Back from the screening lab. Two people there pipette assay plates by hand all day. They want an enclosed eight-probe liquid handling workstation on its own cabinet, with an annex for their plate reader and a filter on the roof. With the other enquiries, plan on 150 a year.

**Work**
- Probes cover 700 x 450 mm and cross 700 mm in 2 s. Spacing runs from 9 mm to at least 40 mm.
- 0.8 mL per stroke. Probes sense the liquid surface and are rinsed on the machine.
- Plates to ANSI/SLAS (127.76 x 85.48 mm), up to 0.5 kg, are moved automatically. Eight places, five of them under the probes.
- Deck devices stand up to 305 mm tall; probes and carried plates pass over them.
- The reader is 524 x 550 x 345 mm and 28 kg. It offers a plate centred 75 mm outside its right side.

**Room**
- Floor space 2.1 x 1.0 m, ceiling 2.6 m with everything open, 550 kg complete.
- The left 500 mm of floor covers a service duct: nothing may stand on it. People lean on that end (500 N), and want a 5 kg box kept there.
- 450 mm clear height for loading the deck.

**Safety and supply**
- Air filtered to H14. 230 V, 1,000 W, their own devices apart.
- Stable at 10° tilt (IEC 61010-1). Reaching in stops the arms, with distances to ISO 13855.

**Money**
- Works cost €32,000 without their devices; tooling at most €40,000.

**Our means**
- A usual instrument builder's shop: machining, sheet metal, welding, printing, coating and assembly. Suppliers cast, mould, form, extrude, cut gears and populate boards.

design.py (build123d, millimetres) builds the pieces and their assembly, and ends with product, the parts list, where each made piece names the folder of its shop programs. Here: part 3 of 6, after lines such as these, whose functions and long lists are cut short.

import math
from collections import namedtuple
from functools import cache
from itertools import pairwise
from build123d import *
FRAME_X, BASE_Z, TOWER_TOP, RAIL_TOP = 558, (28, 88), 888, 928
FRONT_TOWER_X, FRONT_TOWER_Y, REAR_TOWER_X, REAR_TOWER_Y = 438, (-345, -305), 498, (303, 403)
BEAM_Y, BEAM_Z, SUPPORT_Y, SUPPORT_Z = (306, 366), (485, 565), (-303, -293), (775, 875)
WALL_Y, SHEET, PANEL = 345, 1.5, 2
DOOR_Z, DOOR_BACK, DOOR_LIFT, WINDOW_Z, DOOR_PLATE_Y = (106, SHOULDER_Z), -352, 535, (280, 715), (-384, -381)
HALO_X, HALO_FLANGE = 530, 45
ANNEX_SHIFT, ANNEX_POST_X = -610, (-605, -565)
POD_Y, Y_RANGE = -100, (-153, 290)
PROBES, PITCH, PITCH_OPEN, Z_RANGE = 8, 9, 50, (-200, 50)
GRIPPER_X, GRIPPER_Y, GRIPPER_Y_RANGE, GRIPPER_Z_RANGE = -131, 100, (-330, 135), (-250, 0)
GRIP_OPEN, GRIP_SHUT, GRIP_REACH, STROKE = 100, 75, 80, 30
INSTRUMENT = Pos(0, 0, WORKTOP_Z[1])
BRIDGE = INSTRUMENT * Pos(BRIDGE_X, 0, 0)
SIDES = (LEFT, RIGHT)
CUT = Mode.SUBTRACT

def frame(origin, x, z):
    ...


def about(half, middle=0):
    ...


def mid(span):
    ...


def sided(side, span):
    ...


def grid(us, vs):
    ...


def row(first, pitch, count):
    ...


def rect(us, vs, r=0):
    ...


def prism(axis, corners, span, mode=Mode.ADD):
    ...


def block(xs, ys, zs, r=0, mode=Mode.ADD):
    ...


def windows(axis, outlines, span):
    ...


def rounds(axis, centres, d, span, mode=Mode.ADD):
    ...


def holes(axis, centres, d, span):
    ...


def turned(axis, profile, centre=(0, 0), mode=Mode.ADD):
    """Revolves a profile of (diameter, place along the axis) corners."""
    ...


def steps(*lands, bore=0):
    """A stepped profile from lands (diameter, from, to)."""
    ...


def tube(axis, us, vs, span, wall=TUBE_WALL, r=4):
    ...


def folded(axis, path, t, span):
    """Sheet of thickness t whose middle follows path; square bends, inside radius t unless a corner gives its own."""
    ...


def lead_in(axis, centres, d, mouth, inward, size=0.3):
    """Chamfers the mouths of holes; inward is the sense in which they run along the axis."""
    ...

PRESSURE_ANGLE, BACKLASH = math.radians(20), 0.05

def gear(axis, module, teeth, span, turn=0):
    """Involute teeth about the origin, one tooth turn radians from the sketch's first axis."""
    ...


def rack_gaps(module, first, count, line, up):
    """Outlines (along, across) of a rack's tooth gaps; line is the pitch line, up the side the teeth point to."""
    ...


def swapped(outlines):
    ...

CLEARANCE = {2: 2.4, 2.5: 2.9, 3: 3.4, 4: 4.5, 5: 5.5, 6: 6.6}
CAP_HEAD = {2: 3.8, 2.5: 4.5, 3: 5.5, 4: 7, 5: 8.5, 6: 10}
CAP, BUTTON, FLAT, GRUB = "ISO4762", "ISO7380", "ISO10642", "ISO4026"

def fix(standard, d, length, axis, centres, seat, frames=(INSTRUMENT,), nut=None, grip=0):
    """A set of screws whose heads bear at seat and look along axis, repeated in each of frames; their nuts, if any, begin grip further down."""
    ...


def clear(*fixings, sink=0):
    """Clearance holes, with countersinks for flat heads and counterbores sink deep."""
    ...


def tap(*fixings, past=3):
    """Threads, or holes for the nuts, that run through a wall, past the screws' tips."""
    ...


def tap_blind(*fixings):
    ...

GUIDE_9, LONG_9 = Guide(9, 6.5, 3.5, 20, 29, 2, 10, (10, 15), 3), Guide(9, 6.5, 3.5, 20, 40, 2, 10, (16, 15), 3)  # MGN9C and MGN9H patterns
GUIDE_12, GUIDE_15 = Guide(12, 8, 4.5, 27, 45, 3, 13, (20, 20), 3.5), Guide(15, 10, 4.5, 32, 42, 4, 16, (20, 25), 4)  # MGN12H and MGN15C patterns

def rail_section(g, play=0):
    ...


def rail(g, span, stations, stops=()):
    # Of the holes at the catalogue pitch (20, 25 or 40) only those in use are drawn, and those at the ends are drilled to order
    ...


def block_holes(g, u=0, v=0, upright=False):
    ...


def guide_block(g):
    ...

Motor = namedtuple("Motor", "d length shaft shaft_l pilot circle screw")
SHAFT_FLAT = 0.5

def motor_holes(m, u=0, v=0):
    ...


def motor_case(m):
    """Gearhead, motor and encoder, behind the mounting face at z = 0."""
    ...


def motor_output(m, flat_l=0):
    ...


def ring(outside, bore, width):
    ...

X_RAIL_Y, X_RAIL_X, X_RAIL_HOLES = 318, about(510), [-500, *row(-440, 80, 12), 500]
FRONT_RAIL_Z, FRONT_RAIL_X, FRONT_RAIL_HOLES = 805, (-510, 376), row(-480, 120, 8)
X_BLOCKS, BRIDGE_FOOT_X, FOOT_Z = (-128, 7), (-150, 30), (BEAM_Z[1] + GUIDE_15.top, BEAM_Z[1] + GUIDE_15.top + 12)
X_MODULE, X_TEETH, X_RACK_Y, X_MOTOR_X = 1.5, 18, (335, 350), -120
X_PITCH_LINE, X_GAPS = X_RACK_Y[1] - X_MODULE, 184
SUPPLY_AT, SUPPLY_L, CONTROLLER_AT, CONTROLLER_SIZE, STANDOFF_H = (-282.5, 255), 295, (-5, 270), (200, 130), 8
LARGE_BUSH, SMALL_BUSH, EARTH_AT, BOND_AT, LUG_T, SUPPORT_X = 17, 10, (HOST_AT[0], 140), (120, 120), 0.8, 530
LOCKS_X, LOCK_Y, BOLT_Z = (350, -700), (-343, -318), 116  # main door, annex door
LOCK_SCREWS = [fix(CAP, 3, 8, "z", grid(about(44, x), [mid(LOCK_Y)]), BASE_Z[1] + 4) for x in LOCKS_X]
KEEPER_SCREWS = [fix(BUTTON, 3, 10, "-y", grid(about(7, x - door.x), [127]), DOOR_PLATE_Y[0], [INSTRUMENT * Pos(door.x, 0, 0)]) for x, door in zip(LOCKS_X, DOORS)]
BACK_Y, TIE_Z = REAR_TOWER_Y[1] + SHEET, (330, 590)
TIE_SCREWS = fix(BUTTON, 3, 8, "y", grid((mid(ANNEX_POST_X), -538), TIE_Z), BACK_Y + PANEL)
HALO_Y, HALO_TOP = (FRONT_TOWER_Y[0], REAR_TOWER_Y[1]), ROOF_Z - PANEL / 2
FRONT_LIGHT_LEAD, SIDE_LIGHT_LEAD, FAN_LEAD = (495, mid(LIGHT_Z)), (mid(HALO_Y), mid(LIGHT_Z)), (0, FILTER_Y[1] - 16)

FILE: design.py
@cache
def make_tie_plate():
    # Holds the annex to the instrument
    with BuildPart() as p:
        prism("y", rect((ANNEX_POST_X[0] + 8, -526), about(15, TIE_Z[0]), 4), (BACK_Y, BACK_Y + PANEL))
        clear(TIE_SCREWS)
    return p.part


@cache
def make_door_lock():
    # Keeps a door shut until the drives stand still; it stays under the light curtain's lowest beam. Drawn with its bolt back
    with BuildPart() as p:
        block(about(50, LOCKS_X[0]), LOCK_Y, (BASE_Z[1], LOCK_SCREWS[0].seat))
        block(about(38, LOCKS_X[0]), LOCK_Y, (BASE_Z[1], BOLT_Z + 6), 2)
        rounds("y", [(LOCKS_X[0], BOLT_Z)], 6, (LOCK_Y[0] - 2, LOCK_Y[0] + 5))
        clear(LOCK_SCREWS[0])
    return p.part


@cache
def make_lock_keeper():
    # On the door plate; the lock's bolt springs into it
    with BuildPart() as p:
        block(about(12, LOCKS_X[0]), (DOOR_PLATE_Y[1], LOCK_Y[0] - 5), (107, 135), 2)
        holes("y", [(LOCKS_X[0], BOLT_Z)], 7, (LOCK_Y[0] - 19, LOCK_Y[0] - 5))
        tap(KEEPER_SCREWS[0])
    return p.part


@cache
def make_plate_reader():
    # Another maker's unit, with its plate slot toward the deck; its own leads are left out
    with BuildPart() as p:
        block(about(262), about(275), (0, 345), 10)
        fillet(p.edges().group_by(Axis.Z)[-1], 6)
        block((255, 263), about(75, 15), (150, 185), mode=CUT)
    return p.part


# ================================================================ bridge; x is measured from the probes' plane
BRIDGE_SIDES, FRONT_PLATE_Y, REAR_PLATE_Y, BRIDGE_Z, COVER_Z = (-165, 58), (-277, -269), (292, 300), (603, 797), (600, 755)
SPINE_X, SPINE_Z, SPAN_Y, NOSE_Y = (-62, -52), (613, 787), (FRONT_PLATE_Y[1], REAR_PLATE_Y[0]), -299
FLANGE_X, FLANGE_T, PLATE_WINDOW_X, CHAIN_SHELF_X, CHAIN_SHELF_Z = (-80, -10), 8, (-140, -98), (-164, -146), (660, 666)
FLANGE_Z = (SPINE_Z[0] - FLANGE_T / 2, SPINE_Z[1] + FLANGE_T / 2)
DOWELS_AT, DOWEL_L, DOWEL_IN, DOWEL_SEAT, DOWEL_HOLE = grid([mid(SPINE_X)], (650, 735)), 16, 10, 3.98, 4.03
MODULE, TEETH = 0.8, 20
PINION_R = MODULE * TEETH / 2
RACK_X, RACK_T, RACK_Z, RACK_FIRST_GAP, RACK_GAPS = (-3, 5), 6, (550, 985), 574, 161
PINION_X = RACK_X[1] - MODULE + PINION_R
SHAFT_AT, SQUARE, SQUARE_HOLE = grid([PINION_X], row(633, 19, PROBES)), 5, 5.06
SHAFT_SEAT, WRIST_SEAT = 8.99, 18.99  # N7 and M7 bearing seats
POD_RAIL_Z, POD_RAIL_Y, POD_RAIL_HOLES, POD_BLOCK_Y = row(630, 42, 4), (-263, 289), row(-240, 120, 5), 13
POD_STOPS = [POD_Y + POD_BLOCK_Y + end + side * (GUIDE_9.block_l + CAP_HEAD[3]) / 2 for side, end in zip(SIDES, (Y_RANGE[0], Y_RANGE[1] + (PROBES - 1) * PITCH))]
POD_SCREW_AT, SPAN_SCREW_AT, GRIPPER_SCREW_AT, LEAD = (-22, mid(POD_RAIL_Z[:2])), (-22, mid(POD_RAIL_Z[2:])), (-75, 745), 24
LEAD_SCREWS_AT = [POD_SCREW_AT, SPAN_SCREW_AT, GRIPPER_SCREW_AT]
COUPLING_Y, SET_SCREW_Y, COUPLING_D, SHAFT_END, MOTOR_FLAT, NUT_FLANGE, NUT_HOLES = (270, 286), (274, 282.5), 14, 6, 5, 3.5, 8
Z_MOTOR, Y_MOTOR, LIFT_MOTOR = Motor(16, 72, 3, 21, 7, 13, 2), Motor(26, 80, 4, 21, 12, 20, 3), Motor(22, 80, 4, 20, 10, 17, 2)
WRIST_MOTOR, GRIP_MOTOR, X_MOTOR = Motor(16, 50, 3, 15, 7, 13, 2), Motor(26, 31.5, 3, 8, 10, 17, 2), Motor(32, 135, 8, 26, 32, 0, 0)
X_MOTOR_AT = (X_MOTOR_X, X_PITCH_LINE + X_MODULE * X_TEETH / 2)
X_DRIVE = BRIDGE * frame((*X_MOTOR_AT, FOOT_Z[1]), "x", "-z")
GRIPPER_RAIL_Z, GRIPPER_RAIL_HOLES = 700, [*row(-235, 100, 5), 240]
GRIPPER_STOPS = [GRIPPER_Y + end + side * (GUIDE_12.block_l + CAP_HEAD[3]) / 2 for side, end in zip(SIDES, GRIPPER_Y_RANGE)]
DRIVER_SIZE, DRIVER_Y, DRIVER_Z, BOARD_PANEL_TOP = (110, 80), row(-180, 120, 4), 845, 892
DRIVER_HOLES = grid(about(DRIVER_SIZE[0] / 2 - 5), about(DRIVER_SIZE[1] / 2 - 5))
DRIVER_PLUGS = {"bus in": (-47, -8), "bus out": (47, -8), "home": (-48, 14), "tips": (28, 33), "brake": (48, 15),
    **{f"motor {k}": (x, -33) for k, x in enumerate(row(34.5, -23, 4), 1)}}
DRIVER_POSTS, PANEL_FACE = [(y + u, DRIVER_Z + v) for y in DRIVER_Y for u, v in DRIVER_HOLES], FLANGE_X[1] + SHEET
DRIVERS = [BRIDGE * frame((PANEL_FACE - STANDOFF_H, y, DRIVER_Z), "-y", "-x") for y in DRIVER_Y]
HOLDER_X, HOLDER_HOLES, HOLDER_Z = -30, row(-140, 40, PROBES), (BOARD_PANEL_TOP + 12, BOARD_PANEL_TOP + 32)
PHASES = [math.degrees(((RACK_FIRST_GAP - z + math.pi * MODULE / 2) % (math.pi * MODULE) - math.pi * MODULE / 2) / PINION_R) for _, z in SHAFT_AT]
SHAFTS = [BRIDGE * Pos(x, 0, z) * Rot(0, phase, 0) for (x, z), phase in zip(SHAFT_AT, PHASES)]
JOURNALS = [BRIDGE * frame((x, FRONT_PLATE_Y[1], z), "x", "-y") for x, z in SHAFT_AT + LEAD_SCREWS_AT]
Z_DRIVES, Y_DRIVES = ([BRIDGE * frame((x, REAR_PLATE_Y[1], z), "x", "-y") for x, z in centres] for centres in (SHAFT_AT, LEAD_SCREWS_AT))
Y_COUPLINGS = [BRIDGE * Pos(x, 0, z) * Rot(0, turn, 0) for (x, z), turn in zip(LEAD_SCREWS_AT, (0, 0, 180))]
MOTOR_SHAFT = frame((0, REAR_PLATE_Y[1], 0), "x", "-y")
Z_GEARMOTOR = "DC servo gear motor 16 mm, 24 V 20 W, planetary gearbox 21:1, encoder"
Y_GEARMOTOR = "DC servo gear motor 26 mm, 24 V 40 W, planetary gearbox 5.3:1, encoder"
X_GEARMOTOR = "brushless servo motor 24 V 150 W with driver, encoder and planetary gearbox 14:1"
LEAD_SCREW = "lead screw 8 x 24 with acetal flange nut"

FOOT_SCREWS = fix(CAP, 3, 10, "z", [c for x in X_BLOCKS for c in block_holes(GUIDE_15, x, X_RAIL_Y)], FOOT_Z[0] + 6.5, [BRIDGE])
HEEL_SCREWS = fix(CAP, 5, 20, "-y", grid((-100, -62, -24), [mid(FOOT_Z)]), REAR_PLATE_Y[0], [BRIDGE])
EAR_SCREWS = fix(CAP, 3, 10, "y", block_holes(GUIDE_15, X_BLOCKS[0], FRONT_RAIL_Z), FRONT_PLATE_Y[1] - 1.5, [BRIDGE])
SPINE_SCREWS, FLANGE_END_SCREWS, SHELF_SCREWS = [[fix(standard, d, length, axis, centres, y, [BRIDGE]) for axis, y in (("-y", FRONT_PLATE_Y[0]), ("y", REAR_PLATE_Y[1]))]
    for standard, d, length, centres in ((CAP, 5, 20, grid([mid(SPINE_X)], (622, 680, 772))), (FLAT, 4, 16, grid((FLANGE_X[0] + 8, FLANGE_X[1] - 8), FLANGE_Z)),
        (CAP, 3, 16, grid(about(5, mid(CHAIN_SHELF_X)), [mid(CHAIN_SHELF_Z)])))]
FLANGE_SCREWS = [fix(CAP, 4, 16, axis, grid([mid(SPINE_X)], row(mid(SPAN_Y) - 230, 115, 5)), z + side * FLANGE_T / 2, [BRIDGE])
    for axis, side, z in zip(("-z", "z"), SIDES, FLANGE_Z)]
POD_RAIL_SCREWS = fix(CAP, 3, 8, "x", grid(POD_RAIL_HOLES, POD_RAIL_Z), SPINE_X[1] + GUIDE_9.height - GUIDE_9.sink, [BRIDGE])
POD_STOP_SCREWS = fix(CAP, 3, 12, "x", list(zip(POD_STOPS, POD_RAIL_Z[::3])), SPINE_X[1] + GUIDE_9.height, [BRIDGE])
Z_MOTOR_SCREWS = fix(CAP, 2, 12, "-y", [c for x, z in SHAFT_AT for c in motor_holes(Z_MOTOR, x, z)], REAR_PLATE_Y[0], [BRIDGE])
Y_MOTOR_SCREWS = fix(CAP, 3, 12, "-y", [c for x, z in LEAD_SCREWS_AT for c in motor_holes(Y_MOTOR, x, z)], REAR_PLATE_Y[0], [BRIDGE])
X_MOTOR_SCREWS = fix(CAP, 3, 12, "z", grid(about(15.5, X_MOTOR_AT[0]), about(15.5, X_MOTOR_AT[1])), FOOT_Z[1] + 5, [BRIDGE])
X_PINION_SCREW = fix(GRUB, 4, 5, "x", [(X_MOTOR_AT[1], FOOT_Z[0] + 2)], X_MOTOR_X + X_MOTOR.shaft / 2 - SHAFT_FLAT + 5, [BRIDGE])
Z_SET_SCREWS = [fix(GRUB, 3, 4, "x", [(y, 0)], flat + 4, SHAFTS) for y, flat in zip(SET_SCREW_Y, (SQUARE / 2, Z_MOTOR.shaft / 2 - SHAFT_FLAT))]
Y_SET_SCREWS = [fix(GRUB, 3, 4, "x", [(y, 0)], Y_MOTOR.shaft / 2 - SHAFT_FLAT + 4, Y_COUPLINGS) for y in SET_SCREW_Y]
GRIPPER_RAIL_SCREWS = fix(CAP, 3, 10, "-x", grid(GRIPPER_RAIL_HOLES, [GRIPPER_RAIL_Z]), SPINE_X[0] - GUIDE_12.height + GUIDE_12.sink, [BRIDGE])
GRIPPER_STOP_SCREWS = fix(CAP, 3, 16, "-x", grid(GRIPPER_STOPS, [GRIPPER_RAIL_Z]), SPINE_X[0] - GUIDE_12.height, [BRIDGE])
COVER_SCREWS = [fix(BUTTON, 3, 8, axis, grid((mid(FRONT_PLATE_Y), mid(REAR_PLATE_Y)), (620, 740)), x, [BRIDGE])
    for axis, x in (("-x", BRIDGE_SIDES[0] - SHEET), ("x", BRIDGE_SIDES[1] + SHEET))]
NOSE_SCREWS = fix(BUTTON, 3, 8, "-z", grid((-90, 40), [mid(FRONT_PLATE_Y)]), BRIDGE_Z[0] - SHEET, [BRIDGE])
BOARD_PANEL_SCREWS = fix(BUTTON, 3, 8, "x", grid(row(-240, 120, 5), [FLANGE_Z[1]]), PANEL_FACE, [BRIDGE])
DRIVER_SCREWS = fix(CAP, 3, 8, "-x", DRIVER_POSTS, PANEL_FACE - STANDOFF_H - 1.6, [BRIDGE])
HOLDER_SCREWS = fix(CAP, 3, 35, "z", grid([HOLDER_X], about(157)), HOLDER_Z[1], [BRIDGE], "Clinch", HOLDER_Z[1] - BOARD_PANEL_TOP + SHEET)
FOOT_BACK, CHAIN_D, CHAIN_X, CHAIN_Z = 382, 18, (-50, -110), (BEAM_Z[1] - 25, 680)  # the chain's fixed end, then its end on the bridge
CHAIN_SCREWS = fix(BUTTON, 4, 10, "y", grid((-92, -78), [mid(FOOT_Z)]), FOOT_BACK + PANEL, [BRIDGE])


def end_plate(k, span):
    """What both end plates have: a window, the dowels' holes, and the screws of beam, chain shelf and covers."""
    windows("y", [rect(PLATE_WINDOW_X, (620, 775), 8)], span)
    holes("y", DOWELS_AT, DOWEL_HOLE, span)
    clear(SPINE_SCREWS[k], FLANGE_END_SCREWS[k], SHELF_SCREWS[k])
    tap_blind(*COVER_SCREWS)


def front_journal():
    """Its taper finds the bearing."""
    y = FRONT_PLATE_Y[1]
    turned("y", [(0, y - 6), (2.4, y - 6), (4, y - 4), (4, y), (4.9, y), (4.9, y + 1), (0, y + 1)])


@cache
def make_bridge_foot():
    # Rides on the two rear blocks and carries the X motor
    with BuildPart() as p:
        block(BRIDGE_FOOT_X, (REAR_PLATE_Y[1], FOOT_BACK), FOOT_Z, 2)
        holes("z", [X_MOTOR_AT], X_MOTOR.pilot + 0.05, FOOT_Z)
        clear(FOOT_SCREWS, sink=6)
        tap(X_MOTOR_SCREWS, past=6)
        tap_blind(HEEL_SCREWS, CHAIN_SCREWS)
    return p.part


@cache
def make_chain_bracket():
    # The cable chain's moving end is tied to its shelf
    with BuildPart() as p:
        y, shelf = FOOT_BACK + PANEL / 2, CHAIN_Z[1] - (CHAIN_D + PANEL) / 2
        folded("x", [(y, FOOT_Z[0] - 1), (y, shelf), (REAR_TOWER_Y[1] - 3, shelf)], PANEL, (CHAIN_X[1] - 2, -70))
        windows("y", [rect(about(3, x), about(1.5, shelf - 11), 1) for x in (-102, -82)], about(2, y))
        clear(CHAIN_SCREWS)
    return p.part


@cache
def make_bridge_rear_plate():
    # Carries eleven motors
    with BuildPart() as p:
        (left, right), (heel, toe) = BRIDGE_SIDES, BRIDGE_FOOT_X
        prism("y", [(left, BRIDGE_Z[0], 2), (heel, BRIDGE_Z[0], 6), (heel, FOOT_Z[0], 2), (toe, FOOT_Z[0], 2), (toe, BRIDGE_Z[0], 6), (right, BRIDGE_Z[0], 2),
            (right, BRIDGE_Z[1], 4), (left, BRIDGE_Z[1], 4)], REAR_PLATE_Y)
        end_plate(1, REAR_PLATE_Y)
        holes("y", SHAFT_AT, Z_MOTOR.pilot + 0.1, REAR_PLATE_Y)
        holes("y", LEAD_SCREWS_AT, Y_MOTOR.pilot + 0.1, REAR_PLATE_Y)
        clear(HEEL_SCREWS, Z_MOTOR_SCREWS, Y_MOTOR_SCREWS)
    return p.part


@cache
def make_bridge_front_plate():
    # Its ear bolts to the front block
    with BuildPart() as p:
        left, right, ear, top = *BRIDGE_SIDES, X_BLOCKS[0], FRONT_RAIL_Z + 21
        prism("y", [(left, BRIDGE_Z[0], 2), (right, BRIDGE_Z[0], 2), (right, BRIDGE_Z[1], 4), (ear + 21, BRIDGE_Z[1], 6), (ear + 21, top, 4),
            (ear - 21, top, 4), (ear - 21, BRIDGE_Z[1], 6), (left, BRIDGE_Z[1], 4)], FRONT_PLATE_Y)
        end_plate(0, FRONT_PLATE_Y)
        holes("y", SHAFT_AT + LEAD_SCREWS_AT, SHAFT_SEAT, (FRONT_PLATE_Y[1] - 4, FRONT_PLATE_Y[1]))
        holes("y", SHAFT_AT + LEAD_SCREWS_AT, 7, FRONT_PLATE_Y)
        lead_in("y", SHAFT_AT + LEAD_SCREWS_AT, SHAFT_SEAT, FRONT_PLATE_Y[1], -1)
        clear(EAR_SCREWS, sink=2)
        tap_blind(NOSE_SCREWS)
    return p.part


@cache
def make_bridge_spine():
    # The web of the beam between the end plates; it carries the pod's rails on one face and the gripper's on the other
    with BuildPart() as p:
        prism("x", rect(SPAN_Y, SPINE_Z), SPINE_X)
        windows("x", [rect(about(50, y), about(13, z), 8) for y in row(mid(SPAN_Y) - 186, 124, 4) for _, z in LEAD_SCREWS_AT[:2]], SPINE_X)
        tap(GRIPPER_RAIL_SCREWS, GRIPPER_STOP_SCREWS, POD_RAIL_SCREWS, POD_STOP_SCREWS, past=6)
        tap_blind(*SPINE_SCREWS, *FLANGE_SCREWS)
        for end in SPAN_Y:
            holes("y", DOWELS_AT, DOWEL_SEAT, about(DOWEL_IN + 2, end))
    return p.part


@cache
def make_bridge_flange():
    # One under the spine and one on it make an I beam, which the X drive can't rack
    with BuildPart() as p:
        block(FLANGE_X, SPAN_Y, about(FLANGE_T / 2, FLANGE_Z[1]))
        clear(FLANGE_SCREWS[1])
        tap_blind(*FLANGE_END_SCREWS, BOARD_PANEL_SCREWS)
    return p.part


@cache
def make_dowel():
    with BuildPart() as p:
        rounds("z", [(0, 0)], 4, (0, DOWEL_L))
        chamfer(p.edges().filter_by(GeomType.CIRCLE), 0.5)
    return p.part


@cache
def make_chain_shelf():
    # Carries the gripper's cable chain
    with BuildPart() as p:
        block(CHAIN_SHELF_X, SPAN_Y, CHAIN_SHELF_Z)
        tap_blind(*SHELF_SCREWS)
    return p.part


@cache
def make_block_15():
    # Ball carriage with wipers
    with BuildPart() as p:
        guide_block(GUIDE_15)
    return p.part


@cache
def make_x_motor():
    with BuildPart() as p:
        motor_case(X_MOTOR)
        prism("z", rect(about(20), about(20), 3), (-3.9, 0))
        block(about(20), about(20), (-5, -3.9), 3)
        turned("z", steps((X_MOTOR.shaft + 3.1, -12.05, -3.95), (X_MOTOR.shaft + 0.1, -3.95, 2)), mode=CUT)
        holes("z", grid(about(15.5), about(15.5)), CLEARANCE[3], (-5, 0))
    return p.part


@cache
def make_x_motor_shaft():
    with BuildPart() as p:
        motor_output(X_MOTOR, 20)
    return p.part


@cache
def make_x_pinion():
    with BuildPart() as p:
        gear("z", X_MODULE, X_TEETH, (BEAM_Z[1] + 1, BEAM_Z[1] + 11))
        rounds("z", [(0, 0)], 18, (BEAM_Z[1] + 11, FOOT_Z[0] + 8))
        holes("z", [(0, 0)], X_MOTOR.shaft, (BEAM_Z[1], FOOT_Z[1]))
        holes("y", [(0, FOOT_Z[0] + 2)], 4, (-10, 0))
    return p.part


@cache
def make_z_motor():
    with BuildPart() as p:
        motor_case(Z_MOTOR)
    return p.part


@cache
def make_z_motor_shaft():
    with BuildPart() as p:
        motor_output(Z_MOTOR, MOTOR_FLAT)
    return p.part


@cache
def make_y_motor():
    # For the pod, the span and the gripper
    with BuildPart() as p:
        motor_case(Y_MOTOR)
    return p.part


@cache
def make_y_motor_shaft():
    with BuildPart() as p:
        motor_output(Y_MOTOR, MOTOR_FLAT)
    return p.part


@cache
def make_z_coupling():
    # Both set screws bear on flats
    with BuildPart() as p:
        turned("y", steps((COUPLING_D, *COUPLING_Y), bore=Z_MOTOR.shaft))
        holes("y", [(0, 0)], SHAFT_END, (COUPLING_Y[0], mid(COUPLING_Y) + 0.5))
        holes("x", grid(SET_SCREW_Y, [0]), 3, (0, COUPLING_D / 2))
    return p.part


@cache
def make_y_coupling():
    # Both set screws bear on flats, and the end of the motor's flat takes the rearward thrust
    with BuildPart() as p:
        turned("y", steps((COUPLING_D, *COUPLING_Y), bore=Y_MOTOR.shaft))
        holes("x", grid(SET_SCREW_Y, [0]), 3, (0, COUPLING_D / 2))
    return p.part


@cache
def make_z_shaft():
    # Turns one pinion wherever its carrier stands. The rear end keeps the square's flats, and its tapers find the pinion's hole
    with BuildPart() as p:
        front, rear, end, corner = FRONT_PLATE_Y[1] + 1, mid(COUPLING_Y), SHAFT_END - 0.02, 1.5 * SQUARE
        prism("y", rect(about(SQUARE / 2), about(SQUARE / 2)), (front, rear))
        turned("y", [(0, front), (corner, front), (corner, COUPLING_Y[0] - 4), (end, COUPLING_Y[0] - 1), (end, rear - 2), (4, rear), (0, rear)], mode=Mode.INTERSECT)
        front_journal()
    return p.part


@cache
def make_lead_screw():
    # Bought with its ends turned and its flat milled
    with BuildPart() as p:
        rear, d = mid(COUPLING_Y), Y_MOTOR.shaft
        turned("y", [(0, FRONT_PLATE_Y[1] + 1), (8, FRONT_PLATE_Y[1] + 1), (8, COUPLING_Y[0]), (d, COUPLING_Y[0]), (d, rear - 0.5), (d - 1, rear), (0, rear)])
        block((d / 2 - SHAFT_FLAT, d), (rear - 6, rear), about(d), mode=CUT)
        front_journal()
    return p.part


@cache
def make_shaft_bearing_outer_ring():
    with BuildPart() as p:
        ring(9, 5.96, 4)
    return p.part


@cache
def make_shaft_bearing_inner_ring():
    with BuildPart() as p:
        ring(5.6, 4, 4)
    return p.part


@cache
def make_pod_rail():
    # A screw that stands proud at an end of the lowest and of the highest rail stops the pod
    with BuildPart() as p:
        rail(GUIDE_9, POD_RAIL_Y, POD_RAIL_HOLES, POD_STOPS)
    return p.part


@cache
def make_gripper_y_rail():
    # The end screws stand proud as stops
    with BuildPart() as p:
        rail(GUIDE_12, (GRIPPER_STOPS[0] - 6, GRIPPER_STOPS[1] + 6), GRIPPER_RAIL_HOLES, GRIPPER_STOPS)
    return p.part


@cache
def make_bridge_left_cover():
    with BuildPart() as p:
        x, y = BRIDGE_SIDES[0] - SHEET / 2, NOSE_Y + SHEET / 2
        folded("z", [(x, REAR_PLATE_Y[1] + 1), (x, y, 14), (-110.5, y)], SHEET, COVER_Z)
        clear(COVER_SCREWS[0])
    return p.part


@cache
def make_bridge_right_cover():
    with BuildPart() as p:
        prism("x", rect((NOSE_Y, REAR_PLATE_Y[1] + 1), COVER_Z, 2), (BRIDGE_SIDES[1], BRIDGE_SIDES[1] + SHEET))
        clear(COVER_SCREWS[1])
    return p.part


@cache
def make_bridge_nose_cover():
    with BuildPart() as p:
        y, low, high = NOSE_Y + SHEET / 2, BRIDGE_Z[0] - SHEET / 2, COVER_Z[1] - SHEET / 2
        folded("x", [(FRONT_PLATE_Y[1] + 2, low), (y, low), (y, high), (FRONT_PLATE_Y[0] - 7, high)], SHEET, (-110, BRIDGE_SIDES[1] - 0.5))
        clear(NOSE_SCREWS)
    return p.part


@cache
def make_board_panel():
    # Carries the driver boards, well back from the gripper's mast; its roof keeps the liquid tubes off them
    with BuildPart() as p:
        x, top = PANEL_FACE - SHEET / 2, BOARD_PANEL_TOP - SHEET / 2
        folded("y", [(x, SPINE_Z[1] - 0.5), (x, top), (SPINE_X[0], top)], SHEET, about(250))
        holes("x", DRIVER_POSTS, 4.2, about(2, x))
        clear(BOARD_PANEL_SCREWS)
        tap(HOLDER_SCREWS)
    return p.part


@cache
def make_tube_holder():
    # Spreads the eight tubes, each with its sense lead, before they loop over to the probes
    with BuildPart() as p:
        block(about(10, HOLDER_X), about(165), HOLDER_Z)
        holes("z", grid([HOLDER_X], HOLDER_HOLES), 2.4, HOLDER_Z)
        clear(HOLDER_SCREWS)
    return p.part


@cache
def make_holder_spacer():
    with BuildPart() as p:
        ring(8, CLEARANCE[3], HOLDER_Z[0] - BOARD_PANEL_TOP)
    return p.part


@cache
def make_driver_board():
    # Four servo axes on one CAN node
    with BuildPart() as p:
        block(about(DRIVER_SIZE[0] / 2), about(DRIVER_SIZE[1] / 2), (0, 1.6))
        holes("z", DRIVER_HOLES, 3.2, (0, 1.6))
    return p.part


@cache
def make_standoff():
    with BuildPart() as p:
        ring(4.2, 3, STANDOFF_H)
    return p.part


# ================================================================ probe pod; y is measured from each probe's axis
CARRIERS = [BRIDGE * Pos(0, y, 0) for y in row(POD_Y, PITCH, PROBES)]
CARRIER_X, CARRIER_Y, CARRIER_Z, LID_Y = (-34.5, 32), (-4.25, 3.05), (600, 785), (3.05, 4.55)
SLOT_Y, HUB_D, SHOE_X, TONGUE_END = about(LID_Y[0]), 10, (SPINE_X[1] + GUIDE_9.top, SPINE_X[1] + GUIDE_9.top + 3.5), -15
SHOES = [c * Pos(0, 0, POD_RAIL_Z[k % 4]) for k, c in enumerate(CARRIERS)]  # neighbours ride on different rails
HOLDER_L, TIP_SEAT, TIP_L, RACK_THREAD, PASSAGE, CONTACT_T = 32, 16, 78, 11, 2.3, 0.5
# The pitch lever turns on the last carrier, and a rib ties it to each of the others. Their triangles are similar, so the gaps are equal, and no play adds up.
LEVER_STEP, RIB_STEP, LINK_W, LINK_T, LINK_PLAY, PIN_D, STAKE = 24.5, 27.5, 7, 1.5, 0.05, 3.97, 0.4
PIVOT_X, PIVOT_Z = CARRIER_X[1] + 2, CARRIER_Z[0] + 10
LEVER_X, RIB_X, LINKS_OUT = row(PIVOT_X + LINK_PLAY, LINK_T + LINK_PLAY, 3)
LEVER_LEAN = math.degrees(math.asin((LEVER_STEP ** 2 + PITCH ** 2 - RIB_STEP ** 2) / (2 * LEVER_STEP * PITCH)))
RIB_LEAN = -math.degrees(math.asin((RIB_STEP ** 2 + PITCH ** 2 - LEVER_STEP ** 2) / (2 * RIB_STEP * PITCH)))
LEVER = CARRIERS[-1] * Pos(LEVER_X, 0, PIVOT_Z) * Rot(LEVER_LEAN, 0, 0)
RIBS = [c * Pos(RIB_X, 0, PIVOT_Z) * Rot(RIB_LEAN, 0, 0) for c in CARRIERS[-2::-1]]
KNEE_AT = row(LEVER_STEP, LEVER_STEP, PROBES - 1)
KNEES = [LEVER * Pos(0, 0, z) for z in KNEE_AT]
TONGUE_AT = [(-30, -5), (-20, 5)]
LID_SCREWS = fix(FLAT, 2, 8, "y", grid([-7.5], (622, 693, 775)) + grid([27], (690, 775)) + [(14, 609)], LID_Y[1], CARRIERS)
TONGUE_SCREWS = fix(FLAT, 2, 6, "y", TONGUE_AT, LID_Y[1], SHOES)
SHOE_SCREWS = fix(CAP, 3, 6, "x", block_holes(GUIDE_9, POD_BLOCK_Y), SHOE_X[1], SHOES)

NUT_AT = [grid(about(NUT_HOLES, x), [z]) for x, z in LEAD_SCREWS_AT]
POD_NUT_SCREWS = fix(CAP, 3, 10, "-y", NUT_AT[0], CARRIER_Y[0] - NUT_FLANGE, CARRIERS[:1])
SPAN_NUT_SCREWS = fix(CAP, 3, 12, "y", NUT_AT[1], LID_Y[1] + NUT_FLANGE, CARRIERS[-1:])


def carrier_outline(*right_edge):
    """It is cut away over the bridge's lower flange."""
    (left, right), (low, top), notch = CARRIER_X, CARRIER_Z, (FLANGE_X[1] + 3, SPINE_Z[0] + 2)
    return [(right, top, 3), (left, top, 3), (left, notch[1], 1), (*notch, 4), (notch[0], low, 1), *right_edge]


def link(length):
    prism("x", rect(about(LINK_W / 2), (-LINK_W / 2, length + LINK_W / 2), LINK_W / 2), (0, LINK_T))
    holes("x", [(0, 0)], 4, (0, LINK_T))


def rib(gaps):
    link(gaps * RIB_STEP)
    holes("x", [(0, gaps * RIB_STEP)], 4, (0, LINK_T))


def knee_pin(*tail):
    head = LINKS_OUT - LEVER_X
    turned("x", [(0, head + 1.2), (6, head + 1.2), (6, head), (PIN_D, head), (PIN_D, LINK_T), (2.99, LINK_T), *tail, (0, tail[-1][1])])


def knee_pin_body():
    """The knee pin as turned, before its end is staked."""
    with BuildPart() as p:
        knee_pin((2.99, -0.12))
    return p.part


@cache
def make_probe_carrier():
    # All eight are alike: each has a pocket for every pinion and for every shoe
    with BuildPart() as p:
        prism("y", carrier_outline((PIVOT_X, CARRIER_Z[0], 2), (PIVOT_X, PIVOT_Z + 5, 1), (CARRIER_X[1], PIVOT_Z + 9, 6)), CARRIER_Y)
        block((RACK_X[0] - 0.05, RACK_X[1] + 0.05), SLOT_Y, CARRIER_Z, mode=CUT)
        prism("y", rect((RACK_X[1], PINION_X + 10), (SHAFT_AT[0][1] - 10, SHAFT_AT[-1][1] + 10)), SLOT_Y, CUT)
        fillet(p.edges().filter_by(Axis.Y).filter_by_position(Axis.X, PINION_X + 9, PINION_X + 11), 5)
        windows("y", [rect((SHOE_X[0], TONGUE_END + 3.5), about(GUIDE_9.block_w / 2 + 0.05, z), 3.5) for z in POD_RAIL_Z], SLOT_Y)
        holes("y", SHAFT_AT, HUB_D, CARRIER_Y)
        holes("y", LEAD_SCREWS_AT[:2], 10.5, CARRIER_Y)
        holes("y", NUT_AT[0] + NUT_AT[1], 3, CARRIER_Y)
        tap(LID_SCREWS)
        holes("x", [(0, PIVOT_Z)], 3, (PIVOT_X - 7.5, PIVOT_X))
        holes("x", [(0, PIVOT_Z)], 2.5, (PIVOT_X - 9, PIVOT_X))
    return p.part


@cache
def make_carrier_lid():
    # Closes the rack's slot, and is screwed to the shoe
    with BuildPart() as p:
        prism("y", carrier_outline((CARRIER_X[1], CARRIER_Z[0], 2)), LID_Y)
        holes("y", SHAFT_AT, HUB_D + 0.2, LID_Y)
        holes("y", LEAD_SCREWS_AT[:2], 10.5, LID_Y)
        holes("y", NUT_AT[0] + NUT_AT[1], CLEARANCE[3], LID_Y)
        clear(LID_SCREWS, TONGUE_SCREWS._replace(centres=[(x, z + dz) for z in POD_RAIL_Z for x, dz in TONGUE_AT]))
    return p.part


@cache
def make_carrier_shoe():
    # Stands on a ball carriage; its tongue reaches into the carrier
    with BuildPart() as p:
        block(SHOE_X, (SLOT_Y[0], POD_BLOCK_Y + 10), about(GUIDE_9.block_w / 2 + 1.5))
        block((SHOE_X[0], TONGUE_END), SLOT_Y, about(GUIDE_9.block_w / 2))
        clear(SHOE_SCREWS)
        tap(TONGUE_SCREWS)
    return p.part


@cache
def make_block_9():
    # Preloaded ball carriage with wipers
    with BuildPart() as p:
        guide_block(GUIDE_9)
    return p.part


@cache
def make_probe_rack():
    # The liquid tube and the sense lead run inside it.
    with BuildPart() as p:
        block(RACK_X, about(RACK_T / 2), RACK_Z)
        holes("z", [(0, 0)], 3.3, RACK_Z)
        windows("y", swapped(rack_gaps(MODULE, RACK_FIRST_GAP, RACK_GAPS, RACK_X[1] - MODULE, 1)), about(RACK_T))
        for end in RACK_Z:
            holes("z", [(0, 0)], 4, about(RACK_THREAD, end))
    return p.part


@cache
def make_probe_pinion():
    # Slides along its square shaft
    with BuildPart() as p:
        gear("y", MODULE, TEETH, about(RACK_T / 2))
        rounds("y", [(0, 0)], HUB_D - 0.06, (CARRIER_Y[0] + 0.05, LID_Y[1] - 0.05))
        prism("y", rect(about(SQUARE_HOLE / 2), about(SQUARE_HOLE / 2)), about(PITCH), CUT)
    return p.part


@cache
def make_rack_cap():
    # Leads the tube and the sense lead in, and is the lower stop
    with BuildPart() as p:
        turned("z", [(PASSAGE, -9.5), (3.2, -9.5), (4, -9.1), (4, -1.2), (3.1, -1.2), (3.1, 0), (8.4, 0), (8.4, 5), (4.5, 10), (PASSAGE, 10)])
    return p.part


@cache
def make_tip_holder():
    # Insulates the tip for level sensing, and is the upper stop
    with BuildPart() as p:
        seat = TIP_SEAT + CONTACT_T - HOLDER_L
        turned("z", [(2.8, -13), (3.3, -13), (3.3, -10), (4, -10), (4, 0), (8.4, 0), (8.4, 1 - HOLDER_L), (7.4, -HOLDER_L), (5, -HOLDER_L), (5, 13 - HOLDER_L),
            (4.2, 13 - HOLDER_L), (4.2, seat), (2.8, seat)])
    return p.part


@cache
def make_holder_stud():
    # Carries a knock on the tip into the rack
    with BuildPart() as p:
        ring(4, PASSAGE, 16)
    return p.part


@cache
def make_contact_washer():
    # The sense lead's core is soldered to it, and the tip's flange is clamped against it
    with BuildPart() as p:
        ring(4.1, 1.7, CONTACT_T)
    return p.part


@cache
def make_tip_collar():
    # Clamps the tip's flange on the tube's flared end; its shoulder stays clear of the holder
    with BuildPart() as p:
        turned("z", [(2.1, TIP_SEAT - 4), (4, TIP_SEAT - 4), (5, TIP_SEAT - 4.5), (5, 0.9), (3.9, 0.9), (3.9, -0.5), (8, -0.5), (8, -4), (4, -10), (2.1, -10)])
    return p.part


@cache
def make_fixed_tip():
    with BuildPart() as p:
        turned("z", [(0.8, TIP_SEAT - 0.3), (3, TIP_SEAT - 0.3), (3, TIP_SEAT), (4, TIP_SEAT), (4, TIP_SEAT - 4), (2, TIP_SEAT - 4), (2, 14 - TIP_L), (1.2, -TIP_L), (0.8, -TIP_L)])
    return p.part


@cache
def make_pitch_lever():
    # Holds the seven knee pins
    with BuildPart() as p:
        link(KNEE_AT[-1])
        holes("x", grid([0], KNEE_AT), 3, (0, LINK_T))
        lead_in("x", grid([0], KNEE_AT), 3, 0, 1, STAKE)
    return p.part


@cache
def make_pitch_rib_1():
    with BuildPart() as p:
        rib(1)
    return p.part


@cache
def make_pitch_rib_2():
    with BuildPart() as p:
        rib(2)
    return p.part


@cache
def make_pitch_rib_3():
    with BuildPart() as p:
        rib(3)
    return p.part


@cache
def make_pitch_rib_4():
    with BuildPart() as p:
        rib(4)
    return p.part


@cache
def make_pitch_rib_5():
    with BuildPart() as p:
        rib(5)
    return p.part


@cache
def make_pitch_rib_6():
    with BuildPart() as p:
        rib(6)
    return p.part


@cache
def make_pitch_rib_7():
    with BuildPart() as p:
        rib(7)
    return p.part


@cache
def make_knee_pin():
    # Staked in the pitch lever
    with BuildPart() as p:
        knee_pin((2.99, STAKE), (2.99 + 2 * STAKE, 0))
    return p.part


@cache
def make_pivot_screw():
    with BuildPart() as p:
        turned("x", steps((3, PIVOT_X - 6, PIVOT_X), (PIN_D, PIVOT_X, LINKS_OUT), (6.5, LINKS_OUT, LINKS_OUT + 2.5)))
    return p.part


@cache
def make_pivot_washer():
    with BuildPart() as p:
        turned("x", steps((LINK_W, 0, LINK_T), bore=4.1))
    return p.part


# ================================================================ gripper; y is measured from the wrist's axis
GRIPPER = BRIDGE * Pos(0, GRIPPER_Y, 0)
WRIST = GRIPPER * Pos(GRIPPER_X, 0, 0)
SLED_X = (SPINE_X[0] - GUIDE_12.top - 8, SPINE_X[0] - GUIDE_12.top)
SLED_Y, LIFT_PLATE_Y, LIFT_BLOCK_Z, BODY = about(16), (16, 21), 640, 25
MAST_X, MAST_Z = (GRIPPER_X + BODY, SLED_X[0] - GUIDE_12.top), (532, 1030)
MAST_LINE, MAST_GAPS, LIFT_Z = MAST_X[0] + MODULE, 112, GRIPPER_RAIL_Z
LIFT_AT, MAST_FIRST_GAP = (MAST_LINE - PINION_R, LIFT_Z), LIFT_Z - 5 * math.pi * MODULE
LIFT_STOPS = [LIFT_BLOCK_Z - end + side * (GUIDE_12.block_l + CAP_HEAD[3]) / 2 for side, end in zip(SIDES, GRIPPER_Z_RANGE[::-1])]
LIFT_RAIL_HOLES = row(670, 75, 4)
WRIST_BLOCK_Z, WRIST_PLATE_Z, WRIST_TOP, WRIST_BEARINGS = (530, 566), (566, 568), 622, (531, 545)
FINE, WRIST_TEETH, SMALL_TEETH, WRIST_GEAR_Z = 0.5, 36, 18, (552, 558)
MESH_ROOM = 0.1  # the wrist's gears stand this much wide, for the scatter of their seats
WRIST_OFFSET, GRIP_R = -FINE * (WRIST_TEETH + SMALL_TEETH) / 2 - MESH_ROOM, FINE * SMALL_TEETH / 2
GEAR_SPREAD = 0.9 * (BACKLASH + MESH_ROOM * math.tan(math.radians(20))) / (FINE * WRIST_TEETH / 2)  # radians that the split gear's spring turns each half, until both flanks bear
SLIP_RING_D, SLIP_RING_Z, SPINDLE_BORE, WRIST_HOME_AT, COIL_AT, BRACKET_TOP = 8.5, (565, 582), 6.5, (-19, 19), (1, -16), 752
HALF_TOOTH = 180 / SMALL_TEETH
HAND_X, HAND_Y, HAND_Z, HAND_FLOOR, JAW = about(56), about(40), (484, 525), (490.5, 493), 6
JAW_Z, JAW_RAIL_X, JAW_BLOCK_AT = (HAND_Z[0] + 0.5, HAND_FLOOR[0] - 0.5), (-10, 52), (28, 26)
JAW_RAIL_Z, JAWS = JAW_Z[1] + LONG_9.top, [WRIST, WRIST * Rot(0, 0, 180)]
JAW_RAILS = [jaw * frame((0, JAW_BLOCK_AT[1], JAW_RAIL_Z), "x", "-z") for jaw in JAWS]
JAW_Y, JAW_END, JAW_TRAVEL, LUG_Y = GRIP_R - FINE, GRIP_OPEN / 2 + 2, (GRIP_OPEN - GRIP_SHUT) / 2, about(13)
JAW_FIRST_GAP, JAW_GAPS, FINGER_T, FINGER_HOLES, PAD_Z = -3 * math.pi * FINE, 15, 6, grid(about(7), [473]), (409, 420)
LIFT_DRIVE = GRIPPER * frame((LIFT_AT[0], LIFT_PLATE_Y[1], LIFT_Z), "z", "-y")
WRIST_DRIVE, GRIP_DRIVE = WRIST * frame((WRIST_OFFSET, 0, WRIST_PLATE_Z[1]), "y", "-z"), WRIST * frame((0, 0, HAND_FLOOR[1]), "x", "-z")
SMALL_BUSHES = [WRIST * Pos(*COIL_AT, BRACKET_TOP), WRIST * Pos(*COIL_AT, WRIST_TOP + PANEL),
                INSTRUMENT * frame((FRONT_LIGHT_LEAD[0], HALO_Y[0] + PANEL, FRONT_LIGHT_LEAD[1]), "x", "y"),
                *[INSTRUMENT * frame((side * (HALO_X - PANEL), *SIDE_LIGHT_LEAD), "y", inward) for side, inward in zip(SIDES, ("x", "-x"))]]
LIFT_GEARMOTOR = "DC servo gear motor 22 mm, 24 V 25 W, planetary gearbox 26:1, encoder, holding brake 0.03 N m"
WRIST_GEARMOTOR = "DC servo gear motor 16 mm, 24 V 5 W, zero-backlash gearbox 103:1, encoder"
GRIP_GEARMOTOR = "flat DC servo gear motor 26 mm, 24 V 4 W, self-holding gearbox 199:1, encoder"
SPLIT_GEAR = "anti-backlash spur gear, module 0.5, 36 teeth, bore 10: two halves with a spring between them"
SLIP_RING = "capsule slip ring 8.5 mm, 6 ways, 24 V 1 A"

SLED_SCREWS = fix(CAP, 3, 10, "-x", block_holes(GUIDE_12, 0, GRIPPER_RAIL_Z), SLED_X[0] + 1, [GRIPPER])
LIFT_BLOCK_SCREWS = fix(CAP, 3, 10, "x", block_holes(GUIDE_12, 0, LIFT_BLOCK_Z), SLED_X[1] - 1, [GRIPPER])
LIFT_PLATE_SCREWS = fix(CAP, 3, 12, "y", grid([mid(SLED_X)], (672, 700)), LIFT_PLATE_Y[1], [GRIPPER])
LIFT_MOTOR_SCREWS = fix(CAP, 2, 8, "-y", grid([LIFT_AT[0]], about(LIFT_MOTOR.circle / 2, LIFT_Z)), LIFT_PLATE_Y[0], [GRIPPER])
LEAD_BRACKET_SCREWS = fix(BUTTON, 3, 6, "-y", grid((-131, -121), [729]), LIFT_PLATE_Y[0] - PANEL, [GRIPPER])
LIFT_PINION_SCREW = fix(GRUB, 3, 4, "-x", [(9, LIFT_Z)], LIFT_AT[0] - LIFT_MOTOR.shaft / 2 + SHAFT_FLAT - 4, [GRIPPER])
GRIPPER_NUT_SCREWS = fix(CAP, 3, 8, "-y", NUT_AT[2], LIFT_PLATE_Y[0] - NUT_FLANGE, [GRIPPER])
LIFT_RAIL_SCREWS = fix(CAP, 3, 8, "x", grid([0], LIFT_RAIL_HOLES), MAST_X[1] + GUIDE_12.height - GUIDE_12.sink, [GRIPPER])
LIFT_STOP_SCREWS = fix(CAP, 3, 12, "x", grid([0], LIFT_STOPS), MAST_X[1] + GUIDE_12.height, [GRIPPER])
MAST_SCREWS = fix(CAP, 4, 20, "x", grid([0], (539, 557)), MAST_X[1] - GRIPPER_X, [WRIST])
WRIST_LID_SCREWS = fix(CAP, 3, 65, "z", [(-18, -18), (18, 18)], WRIST_TOP + PANEL, [WRIST])
WRIST_MOTOR_SCREWS = fix(CAP, 2, 6, "-z", grid([WRIST_OFFSET], about(WRIST_MOTOR.circle / 2)), WRIST_PLATE_Z[0], [WRIST])
HAND_SCREWS = fix(CAP, 3, 30, "-z", grid(about(17.5), about(6)), HAND_Z[0] + 14.5, [WRIST])
WRIST_FLAG = fix(CAP, 4, 6, "z", [WRIST_HOME_AT], HAND_Z[1], [WRIST])  # its head is what the home sensor sees
JAW_RAIL_SCREWS = fix(CAP, 3, 12, "z", [(side * x, side * JAW_BLOCK_AT[1]) for side in SIDES for x in (0, 40)], JAW_RAIL_Z + 7.5, [WRIST])
JAW_SCREWS = fix(FLAT, 3, 8, "-z", block_holes(LONG_9, *JAW_BLOCK_AT), JAW_Z[0], JAWS)
WRIST_GEAR_SCREW = fix(GRUB, 3, 4, "y", [(0, WRIST_GEAR_Z[1] + 3)], 8.99, [WRIST])
GRIP_MOTOR_SCREWS = fix(CAP, 2, 6, "-z", motor_holes(GRIP_MOTOR), HAND_FLOOR[0], [WRIST])
SOLE_SCREWS = fix(BUTTON, 3, 6, "-z", [(side * x, side * -33) for side in SIDES for x in (20, 46)], HAND_Z[0] - SHEET, [WRIST])
FINGER_SCREWS = fix(BUTTON, 4, 12, "x", FINGER_HOLES, JAW_END + FINGER_T, JAWS)


@cache
def make_lead_nut():
    with BuildPart() as p:
        turned("z", steps((10.3, -7, 0), (22, 0, NUT_FLANGE), bore=8.1))
        holes("z", grid(about(NUT_HOLES), [0]), CLEARANCE[3], (0, NUT_FLANGE))
    return p.part


@cache
def make_block_12():
    # Ball carriage with wipers
    with BuildPart() as p:
        guide_block(GUIDE_12)
    return p.part


@cache
def make_gripper_sled():
    # Joins the Y block and the Z block back to back
    with BuildPart() as p:
        prism("x", rect(SLED_Y, (LIFT_BLOCK_Z - 20, GRIPPER_RAIL_Z + 18), 2), SLED_X)
        clear(SLED_SCREWS, LIFT_BLOCK_SCREWS, sink=1)
        tap_blind(LIFT_PLATE_SCREWS)
    return p.part


@cache
def make_lift_motor_plate():
    # Also takes the gripper's lead nut
    with BuildPart() as p:
        x, z = GRIPPER_SCREW_AT
        prism("y", [(-136, 684, 5), (-95, 664, 5), (SLED_X[1], 664, 2), (SLED_X[1], 724, 6), (x + 12, 724, 2), (x + 12, z + 13, 5), (x - 14, z + 13, 5),
            (x - 14, 742, 6), (-136, 742, 5)], LIFT_PLATE_Y)
        holes("y", [LIFT_AT], LIFT_MOTOR.pilot + 0.2, LIFT_PLATE_Y)
        holes("y", [GRIPPER_SCREW_AT], 10.5, LIFT_PLATE_Y)
        clear(LIFT_PLATE_SCREWS, LIFT_MOTOR_SCREWS)
        tap(GRIPPER_NUT_SCREWS, LEAD_BRACKET_SCREWS)
    return p.part


@cache
def make_lead_bracket():
    # The gripper's chain is tied under it, and the wrist's coiled lead hangs from it
    with BuildPart() as p:
        y, top, chain = LIFT_PLATE_Y[0] - PANEL / 2, BRACKET_TOP - PANEL / 2, mid(CHAIN_SHELF_X)
        folded("x", [(y, 720), (y, top), (COIL_AT[1] - 12, top)], PANEL, (CHAIN_SHELF_X[0] + 1, -116))
        holes("z", [(GRIPPER_X + COIL_AT[0], COIL_AT[1])], SMALL_BUSH, about(2, top))
        windows("z", [rect(about(1.5, x), about(3, -2), 1) for x in about(4, chain)], about(2, top))
        clear(LEAD_BRACKET_SCREWS)
    return p.part


@cache
def make_lift_motor():
    with BuildPart() as p:
        motor_case(LIFT_MOTOR)
    return p.part


@cache
def make_lift_motor_shaft():
    with BuildPart() as p:
        motor_output(LIFT_MOTOR, 12)
    return p.part


@cache
def make_lift_pinion():
    with BuildPart() as p:
        gear("y", MODULE, TEETH, about(5))
        rounds("y", [(0, 0)], 11, (-13, -5))
        holes("y", [(0, 0)], LIFT_MOTOR.shaft, (-13, 5))
        holes("x", [(-9, 0)], 3, (-6, 0))
    return p.part


@cache
def make_gripper_mast():
    # A rack with the Z rail on its back.
    with BuildPart() as p:
        block(MAST_X, about(GUIDE_12.width / 2), MAST_Z)
        windows("y", swapped(rack_gaps(MODULE, MAST_FIRST_GAP, MAST_GAPS, MAST_LINE, -1)), about(GUIDE_12.width))
        holes("x", MAST_SCREWS.centres, CLEARANCE[4], MAST_X)
        tap_blind(LIFT_RAIL_SCREWS, LIFT_STOP_SCREWS)
    return p.part


@cache
def make_gripper_z_rail():
    # The end screws stand proud as stops
    with BuildPart() as p:
        rail(GUIDE_12, (LIFT_STOPS[0] - 6, LIFT_STOPS[1] + 6), LIFT_RAIL_HOLES, LIFT_STOPS)
    return p.part


@cache
def make_wrist_block():
    # Seats both wrist bearings.
    with BuildPart() as p:
        block(about(BODY), about(BODY), WRIST_BLOCK_Z, 1)
        holes("z", [(0, 0)], 17, WRIST_BLOCK_Z)
        holes("z", [(0, 0)], WRIST_SEAT, (WRIST_BEARINGS[0], WRIST_BEARINGS[1] + 5))
        block((-21, 11), about(12), (WRIST_BEARINGS[1] + 5, WRIST_BLOCK_Z[1]), 6, CUT)
        lead_in("z", [(0, 0)], WRIST_SEAT, WRIST_BEARINGS[1] + 5, -1)
        holes("y", WRIST_GEAR_SCREW.centres, CLEARANCE[3], (0, BODY))  # for the key
        holes("z", [WRIST_HOME_AT], 5, WRIST_BLOCK_Z)  # M5x0.5
        tap_blind(MAST_SCREWS, WRIST_LID_SCREWS)
    return p.part


@cache
def make_wrist_bearing_outer_ring():
    with BuildPart() as p:
        ring(19, 13.3, 5)
    return p.part


@cache
def make_wrist_bearing_inner_ring():
    with BuildPart() as p:
        ring(12.9, 10, 5)
    return p.part


@cache
def make_wrist_spacer():
    # Between the outer rings
    with BuildPart() as p:
        ring(18.9, 16.5, WRIST_BEARINGS[1] - WRIST_BEARINGS[0] - 5)
    return p.part


@cache
def make_wrist_spindle():
    # Hollow, for the grip motor's lead
    with BuildPart() as p:
        top, seat = WRIST_GEAR_Z[1] + 6, WRIST_BEARINGS[1] + 5
        turned("z", [(SPINDLE_BORE, HAND_Z[1]), (44, HAND_Z[1]), (44, HAND_Z[1] + 4), (12.4, HAND_Z[1] + 4), (12.4, WRIST_BEARINGS[0]), (10.01, WRIST_BEARINGS[0]),
            (10.01, seat - 0.3), (9.98, seat - 0.2), (9.98, top - 0.5), (9.4, top), (SPINDLE_BORE, top)])
        holes("z", HAND_SCREWS.centres, 3, (HAND_Z[1], HAND_Z[1] + 4))
    return p.part


@cache
def make_wrist_gear():
    # The split gear's fixed half; it is pushed against the upper bearing and locked by its set screw
    with BuildPart() as p:
        gear("z", FINE, WRIST_TEETH, (mid(WRIST_GEAR_Z), WRIST_GEAR_Z[1]), GEAR_SPREAD)
        rounds("z", [(0, 0)], 12.6, (WRIST_BEARINGS[1] + 5, mid(WRIST_GEAR_Z)))
        rounds("z", [(0, 0)], 15, (WRIST_GEAR_Z[0] - 0.8, WRIST_GEAR_Z[0]))
        rounds("z", [(0, 0)], 16, (WRIST_GEAR_Z[1], WRIST_GEAR_Z[1] + 6))
        holes("z", [(0, 0)], 10, WRIST_BLOCK_Z)
        holes("y", WRIST_GEAR_SCREW.centres, 3, (0, 9))
    return p.part


@cache
def make_wrist_gear_sprung_half():
    with BuildPart() as p:
        gear("z", FINE, WRIST_TEETH, (WRIST_GEAR_Z[0], mid(WRIST_GEAR_Z)), -GEAR_SPREAD)
        holes("z", [(0, 0)], 12.62, WRIST_GEAR_Z)
    return p.part


@cache
def make_wrist_home_sensor():
    with BuildPart() as p:
        rounds("z", [(0, 0)], 5, (0, 25))
    return p.part


@cache
def make_slip_ring_stator():
    # Takes the grip motor's lead across the wrist
    with BuildPart() as p:
        low, top = SLIP_RING_Z
        turned("z", steps((SLIP_RING_D, low, top)))
        turned("z", steps((4.1, low, low + 1.95), (6.1, low + 1.95, top - 2.95)), mode=CUT)
    return p.part


@cache
def make_slip_ring_rotor():
    with BuildPart() as p:
        low, top = SLIP_RING_Z
        turned("z", steps((SPINDLE_BORE - 0.05, low - 7, low - 0.5), (4, low - 0.5, low + 2), (6, low + 2, top - 3)))
    return p.part


@cache
def make_small_pinion():
    # Bonded on the flatted shafts of the wrist and grip motors
    with BuildPart() as p:
        gear("z", FINE, SMALL_TEETH, (0, 5))
        holes("z", [(0, 0)], WRIST_MOTOR.shaft + 0.05, (0, 5))
        block((WRIST_MOTOR.shaft / 2 - SHAFT_FLAT + 0.03, 2), about(2), (0, 5))
    return p.part


@cache
def make_wrist_motor_plate():
    with BuildPart() as p:
        block(about(BODY), about(BODY), WRIST_PLATE_Z, 1)
        holes("z", [(WRIST_OFFSET, 0)], WRIST_MOTOR.pilot + 0.1, WRIST_PLATE_Z)
        holes("z", [(0, 0)], SLIP_RING_D + 0.1, WRIST_PLATE_Z)
        holes("z", [WRIST_HOME_AT], 5.5, WRIST_PLATE_Z)
        clear(WRIST_LID_SCREWS, WRIST_MOTOR_SCREWS)
    return p.part


@cache
def make_wrist_motor():
    with BuildPart() as p:
        motor_case(WRIST_MOTOR)
    return p.part


@cache
def make_wrist_motor_shaft():
    with BuildPart() as p:
        motor_output(WRIST_MOTOR, 6)
    return p.part


@cache
def make_wrist_sleeve():
    with BuildPart() as p:
        tube("z", about(BODY), about(BODY), (WRIST_PLATE_Z[1], WRIST_TOP), 2, 0)
    return p.part


@cache
def make_wrist_lid():
    with BuildPart() as p:
        block(about(BODY), about(BODY), (WRIST_TOP, WRIST_TOP + PANEL), 1)
        holes("z", [COIL_AT], SMALL_BUSH, (WRIST_TOP, WRIST_TOP + PANEL))
        clear(WRIST_LID_SCREWS)
    return p.part


@cache
def make_small_cable_bush():
    with BuildPart() as p:
        turned("z", steps((SMALL_BUSH, -PANEL, 0), (SMALL_BUSH + 2, 0, 1.2), bore=7.5))
    return p.part


@cache
def make_hand():
    # Each jaw hangs on a rail in its underside; the grip motor sits between them.
    with BuildPart() as p:
        block(HAND_X, HAND_Y, HAND_Z, 4)
        half = [(14, -38, 3.5), (14, -27.5, 3.5), (54, -27.5, 3.5), (54, 38, 3.5)]
        prism("z", half + [(-x, -y, r) for x, y, r in half], (HAND_Z[0], HAND_FLOOR[0]), CUT)
        for side in SIDES:
            block(sided(side, (JAW_RAIL_X[0] - 1.5, JAW_RAIL_X[1] + 1.5)), about(LONG_9.block_w / 2 + 0.75, side * JAW_BLOCK_AT[1]), (HAND_Z[0], JAW_RAIL_Z), 3.5, CUT)
            block(sided(side, (24, 52)), sided(side, (-26, 12)), (HAND_Z[0], HAND_Z[1] - 3), 6.5, CUT)
        holes("z", [(0, 0)], GRIP_MOTOR.d + 1, (HAND_FLOOR[1], HAND_Z[1]))
        holes("z", [(0, 0)], GRIP_MOTOR.pilot + 0.2, HAND_FLOOR)
        clear(HAND_SCREWS, sink=14.5)
        clear(JAW_RAIL_SCREWS, sink=HAND_Z[1] - JAW_RAIL_SCREWS.seat)
        holes("z", GRIP_MOTOR_SCREWS.centres, CLEARANCE[2], HAND_FLOOR)
        tap_blind(SOLE_SCREWS, WRIST_FLAG)
    return p.part


@cache
def make_jaw_rail():
    with BuildPart() as p:
        prism("x", rail_section(LONG_9), JAW_RAIL_X)
        holes("z", [(x, 0) for x, y in JAW_RAIL_SCREWS.centres if y > 0], 3, (0, LONG_9.height))
    return p.part


@cache
def make_jaw_block():
    # Preloaded ball carriage with wipers
    with BuildPart() as p:
        guide_block(LONG_9)
    return p.part


@cache
def make_grip_motor():
    with BuildPart() as p:
        motor_case(GRIP_MOTOR)
    return p.part


@cache
def make_grip_motor_shaft():
    with BuildPart() as p:
        motor_output(GRIP_MOTOR, 6)
    return p.part
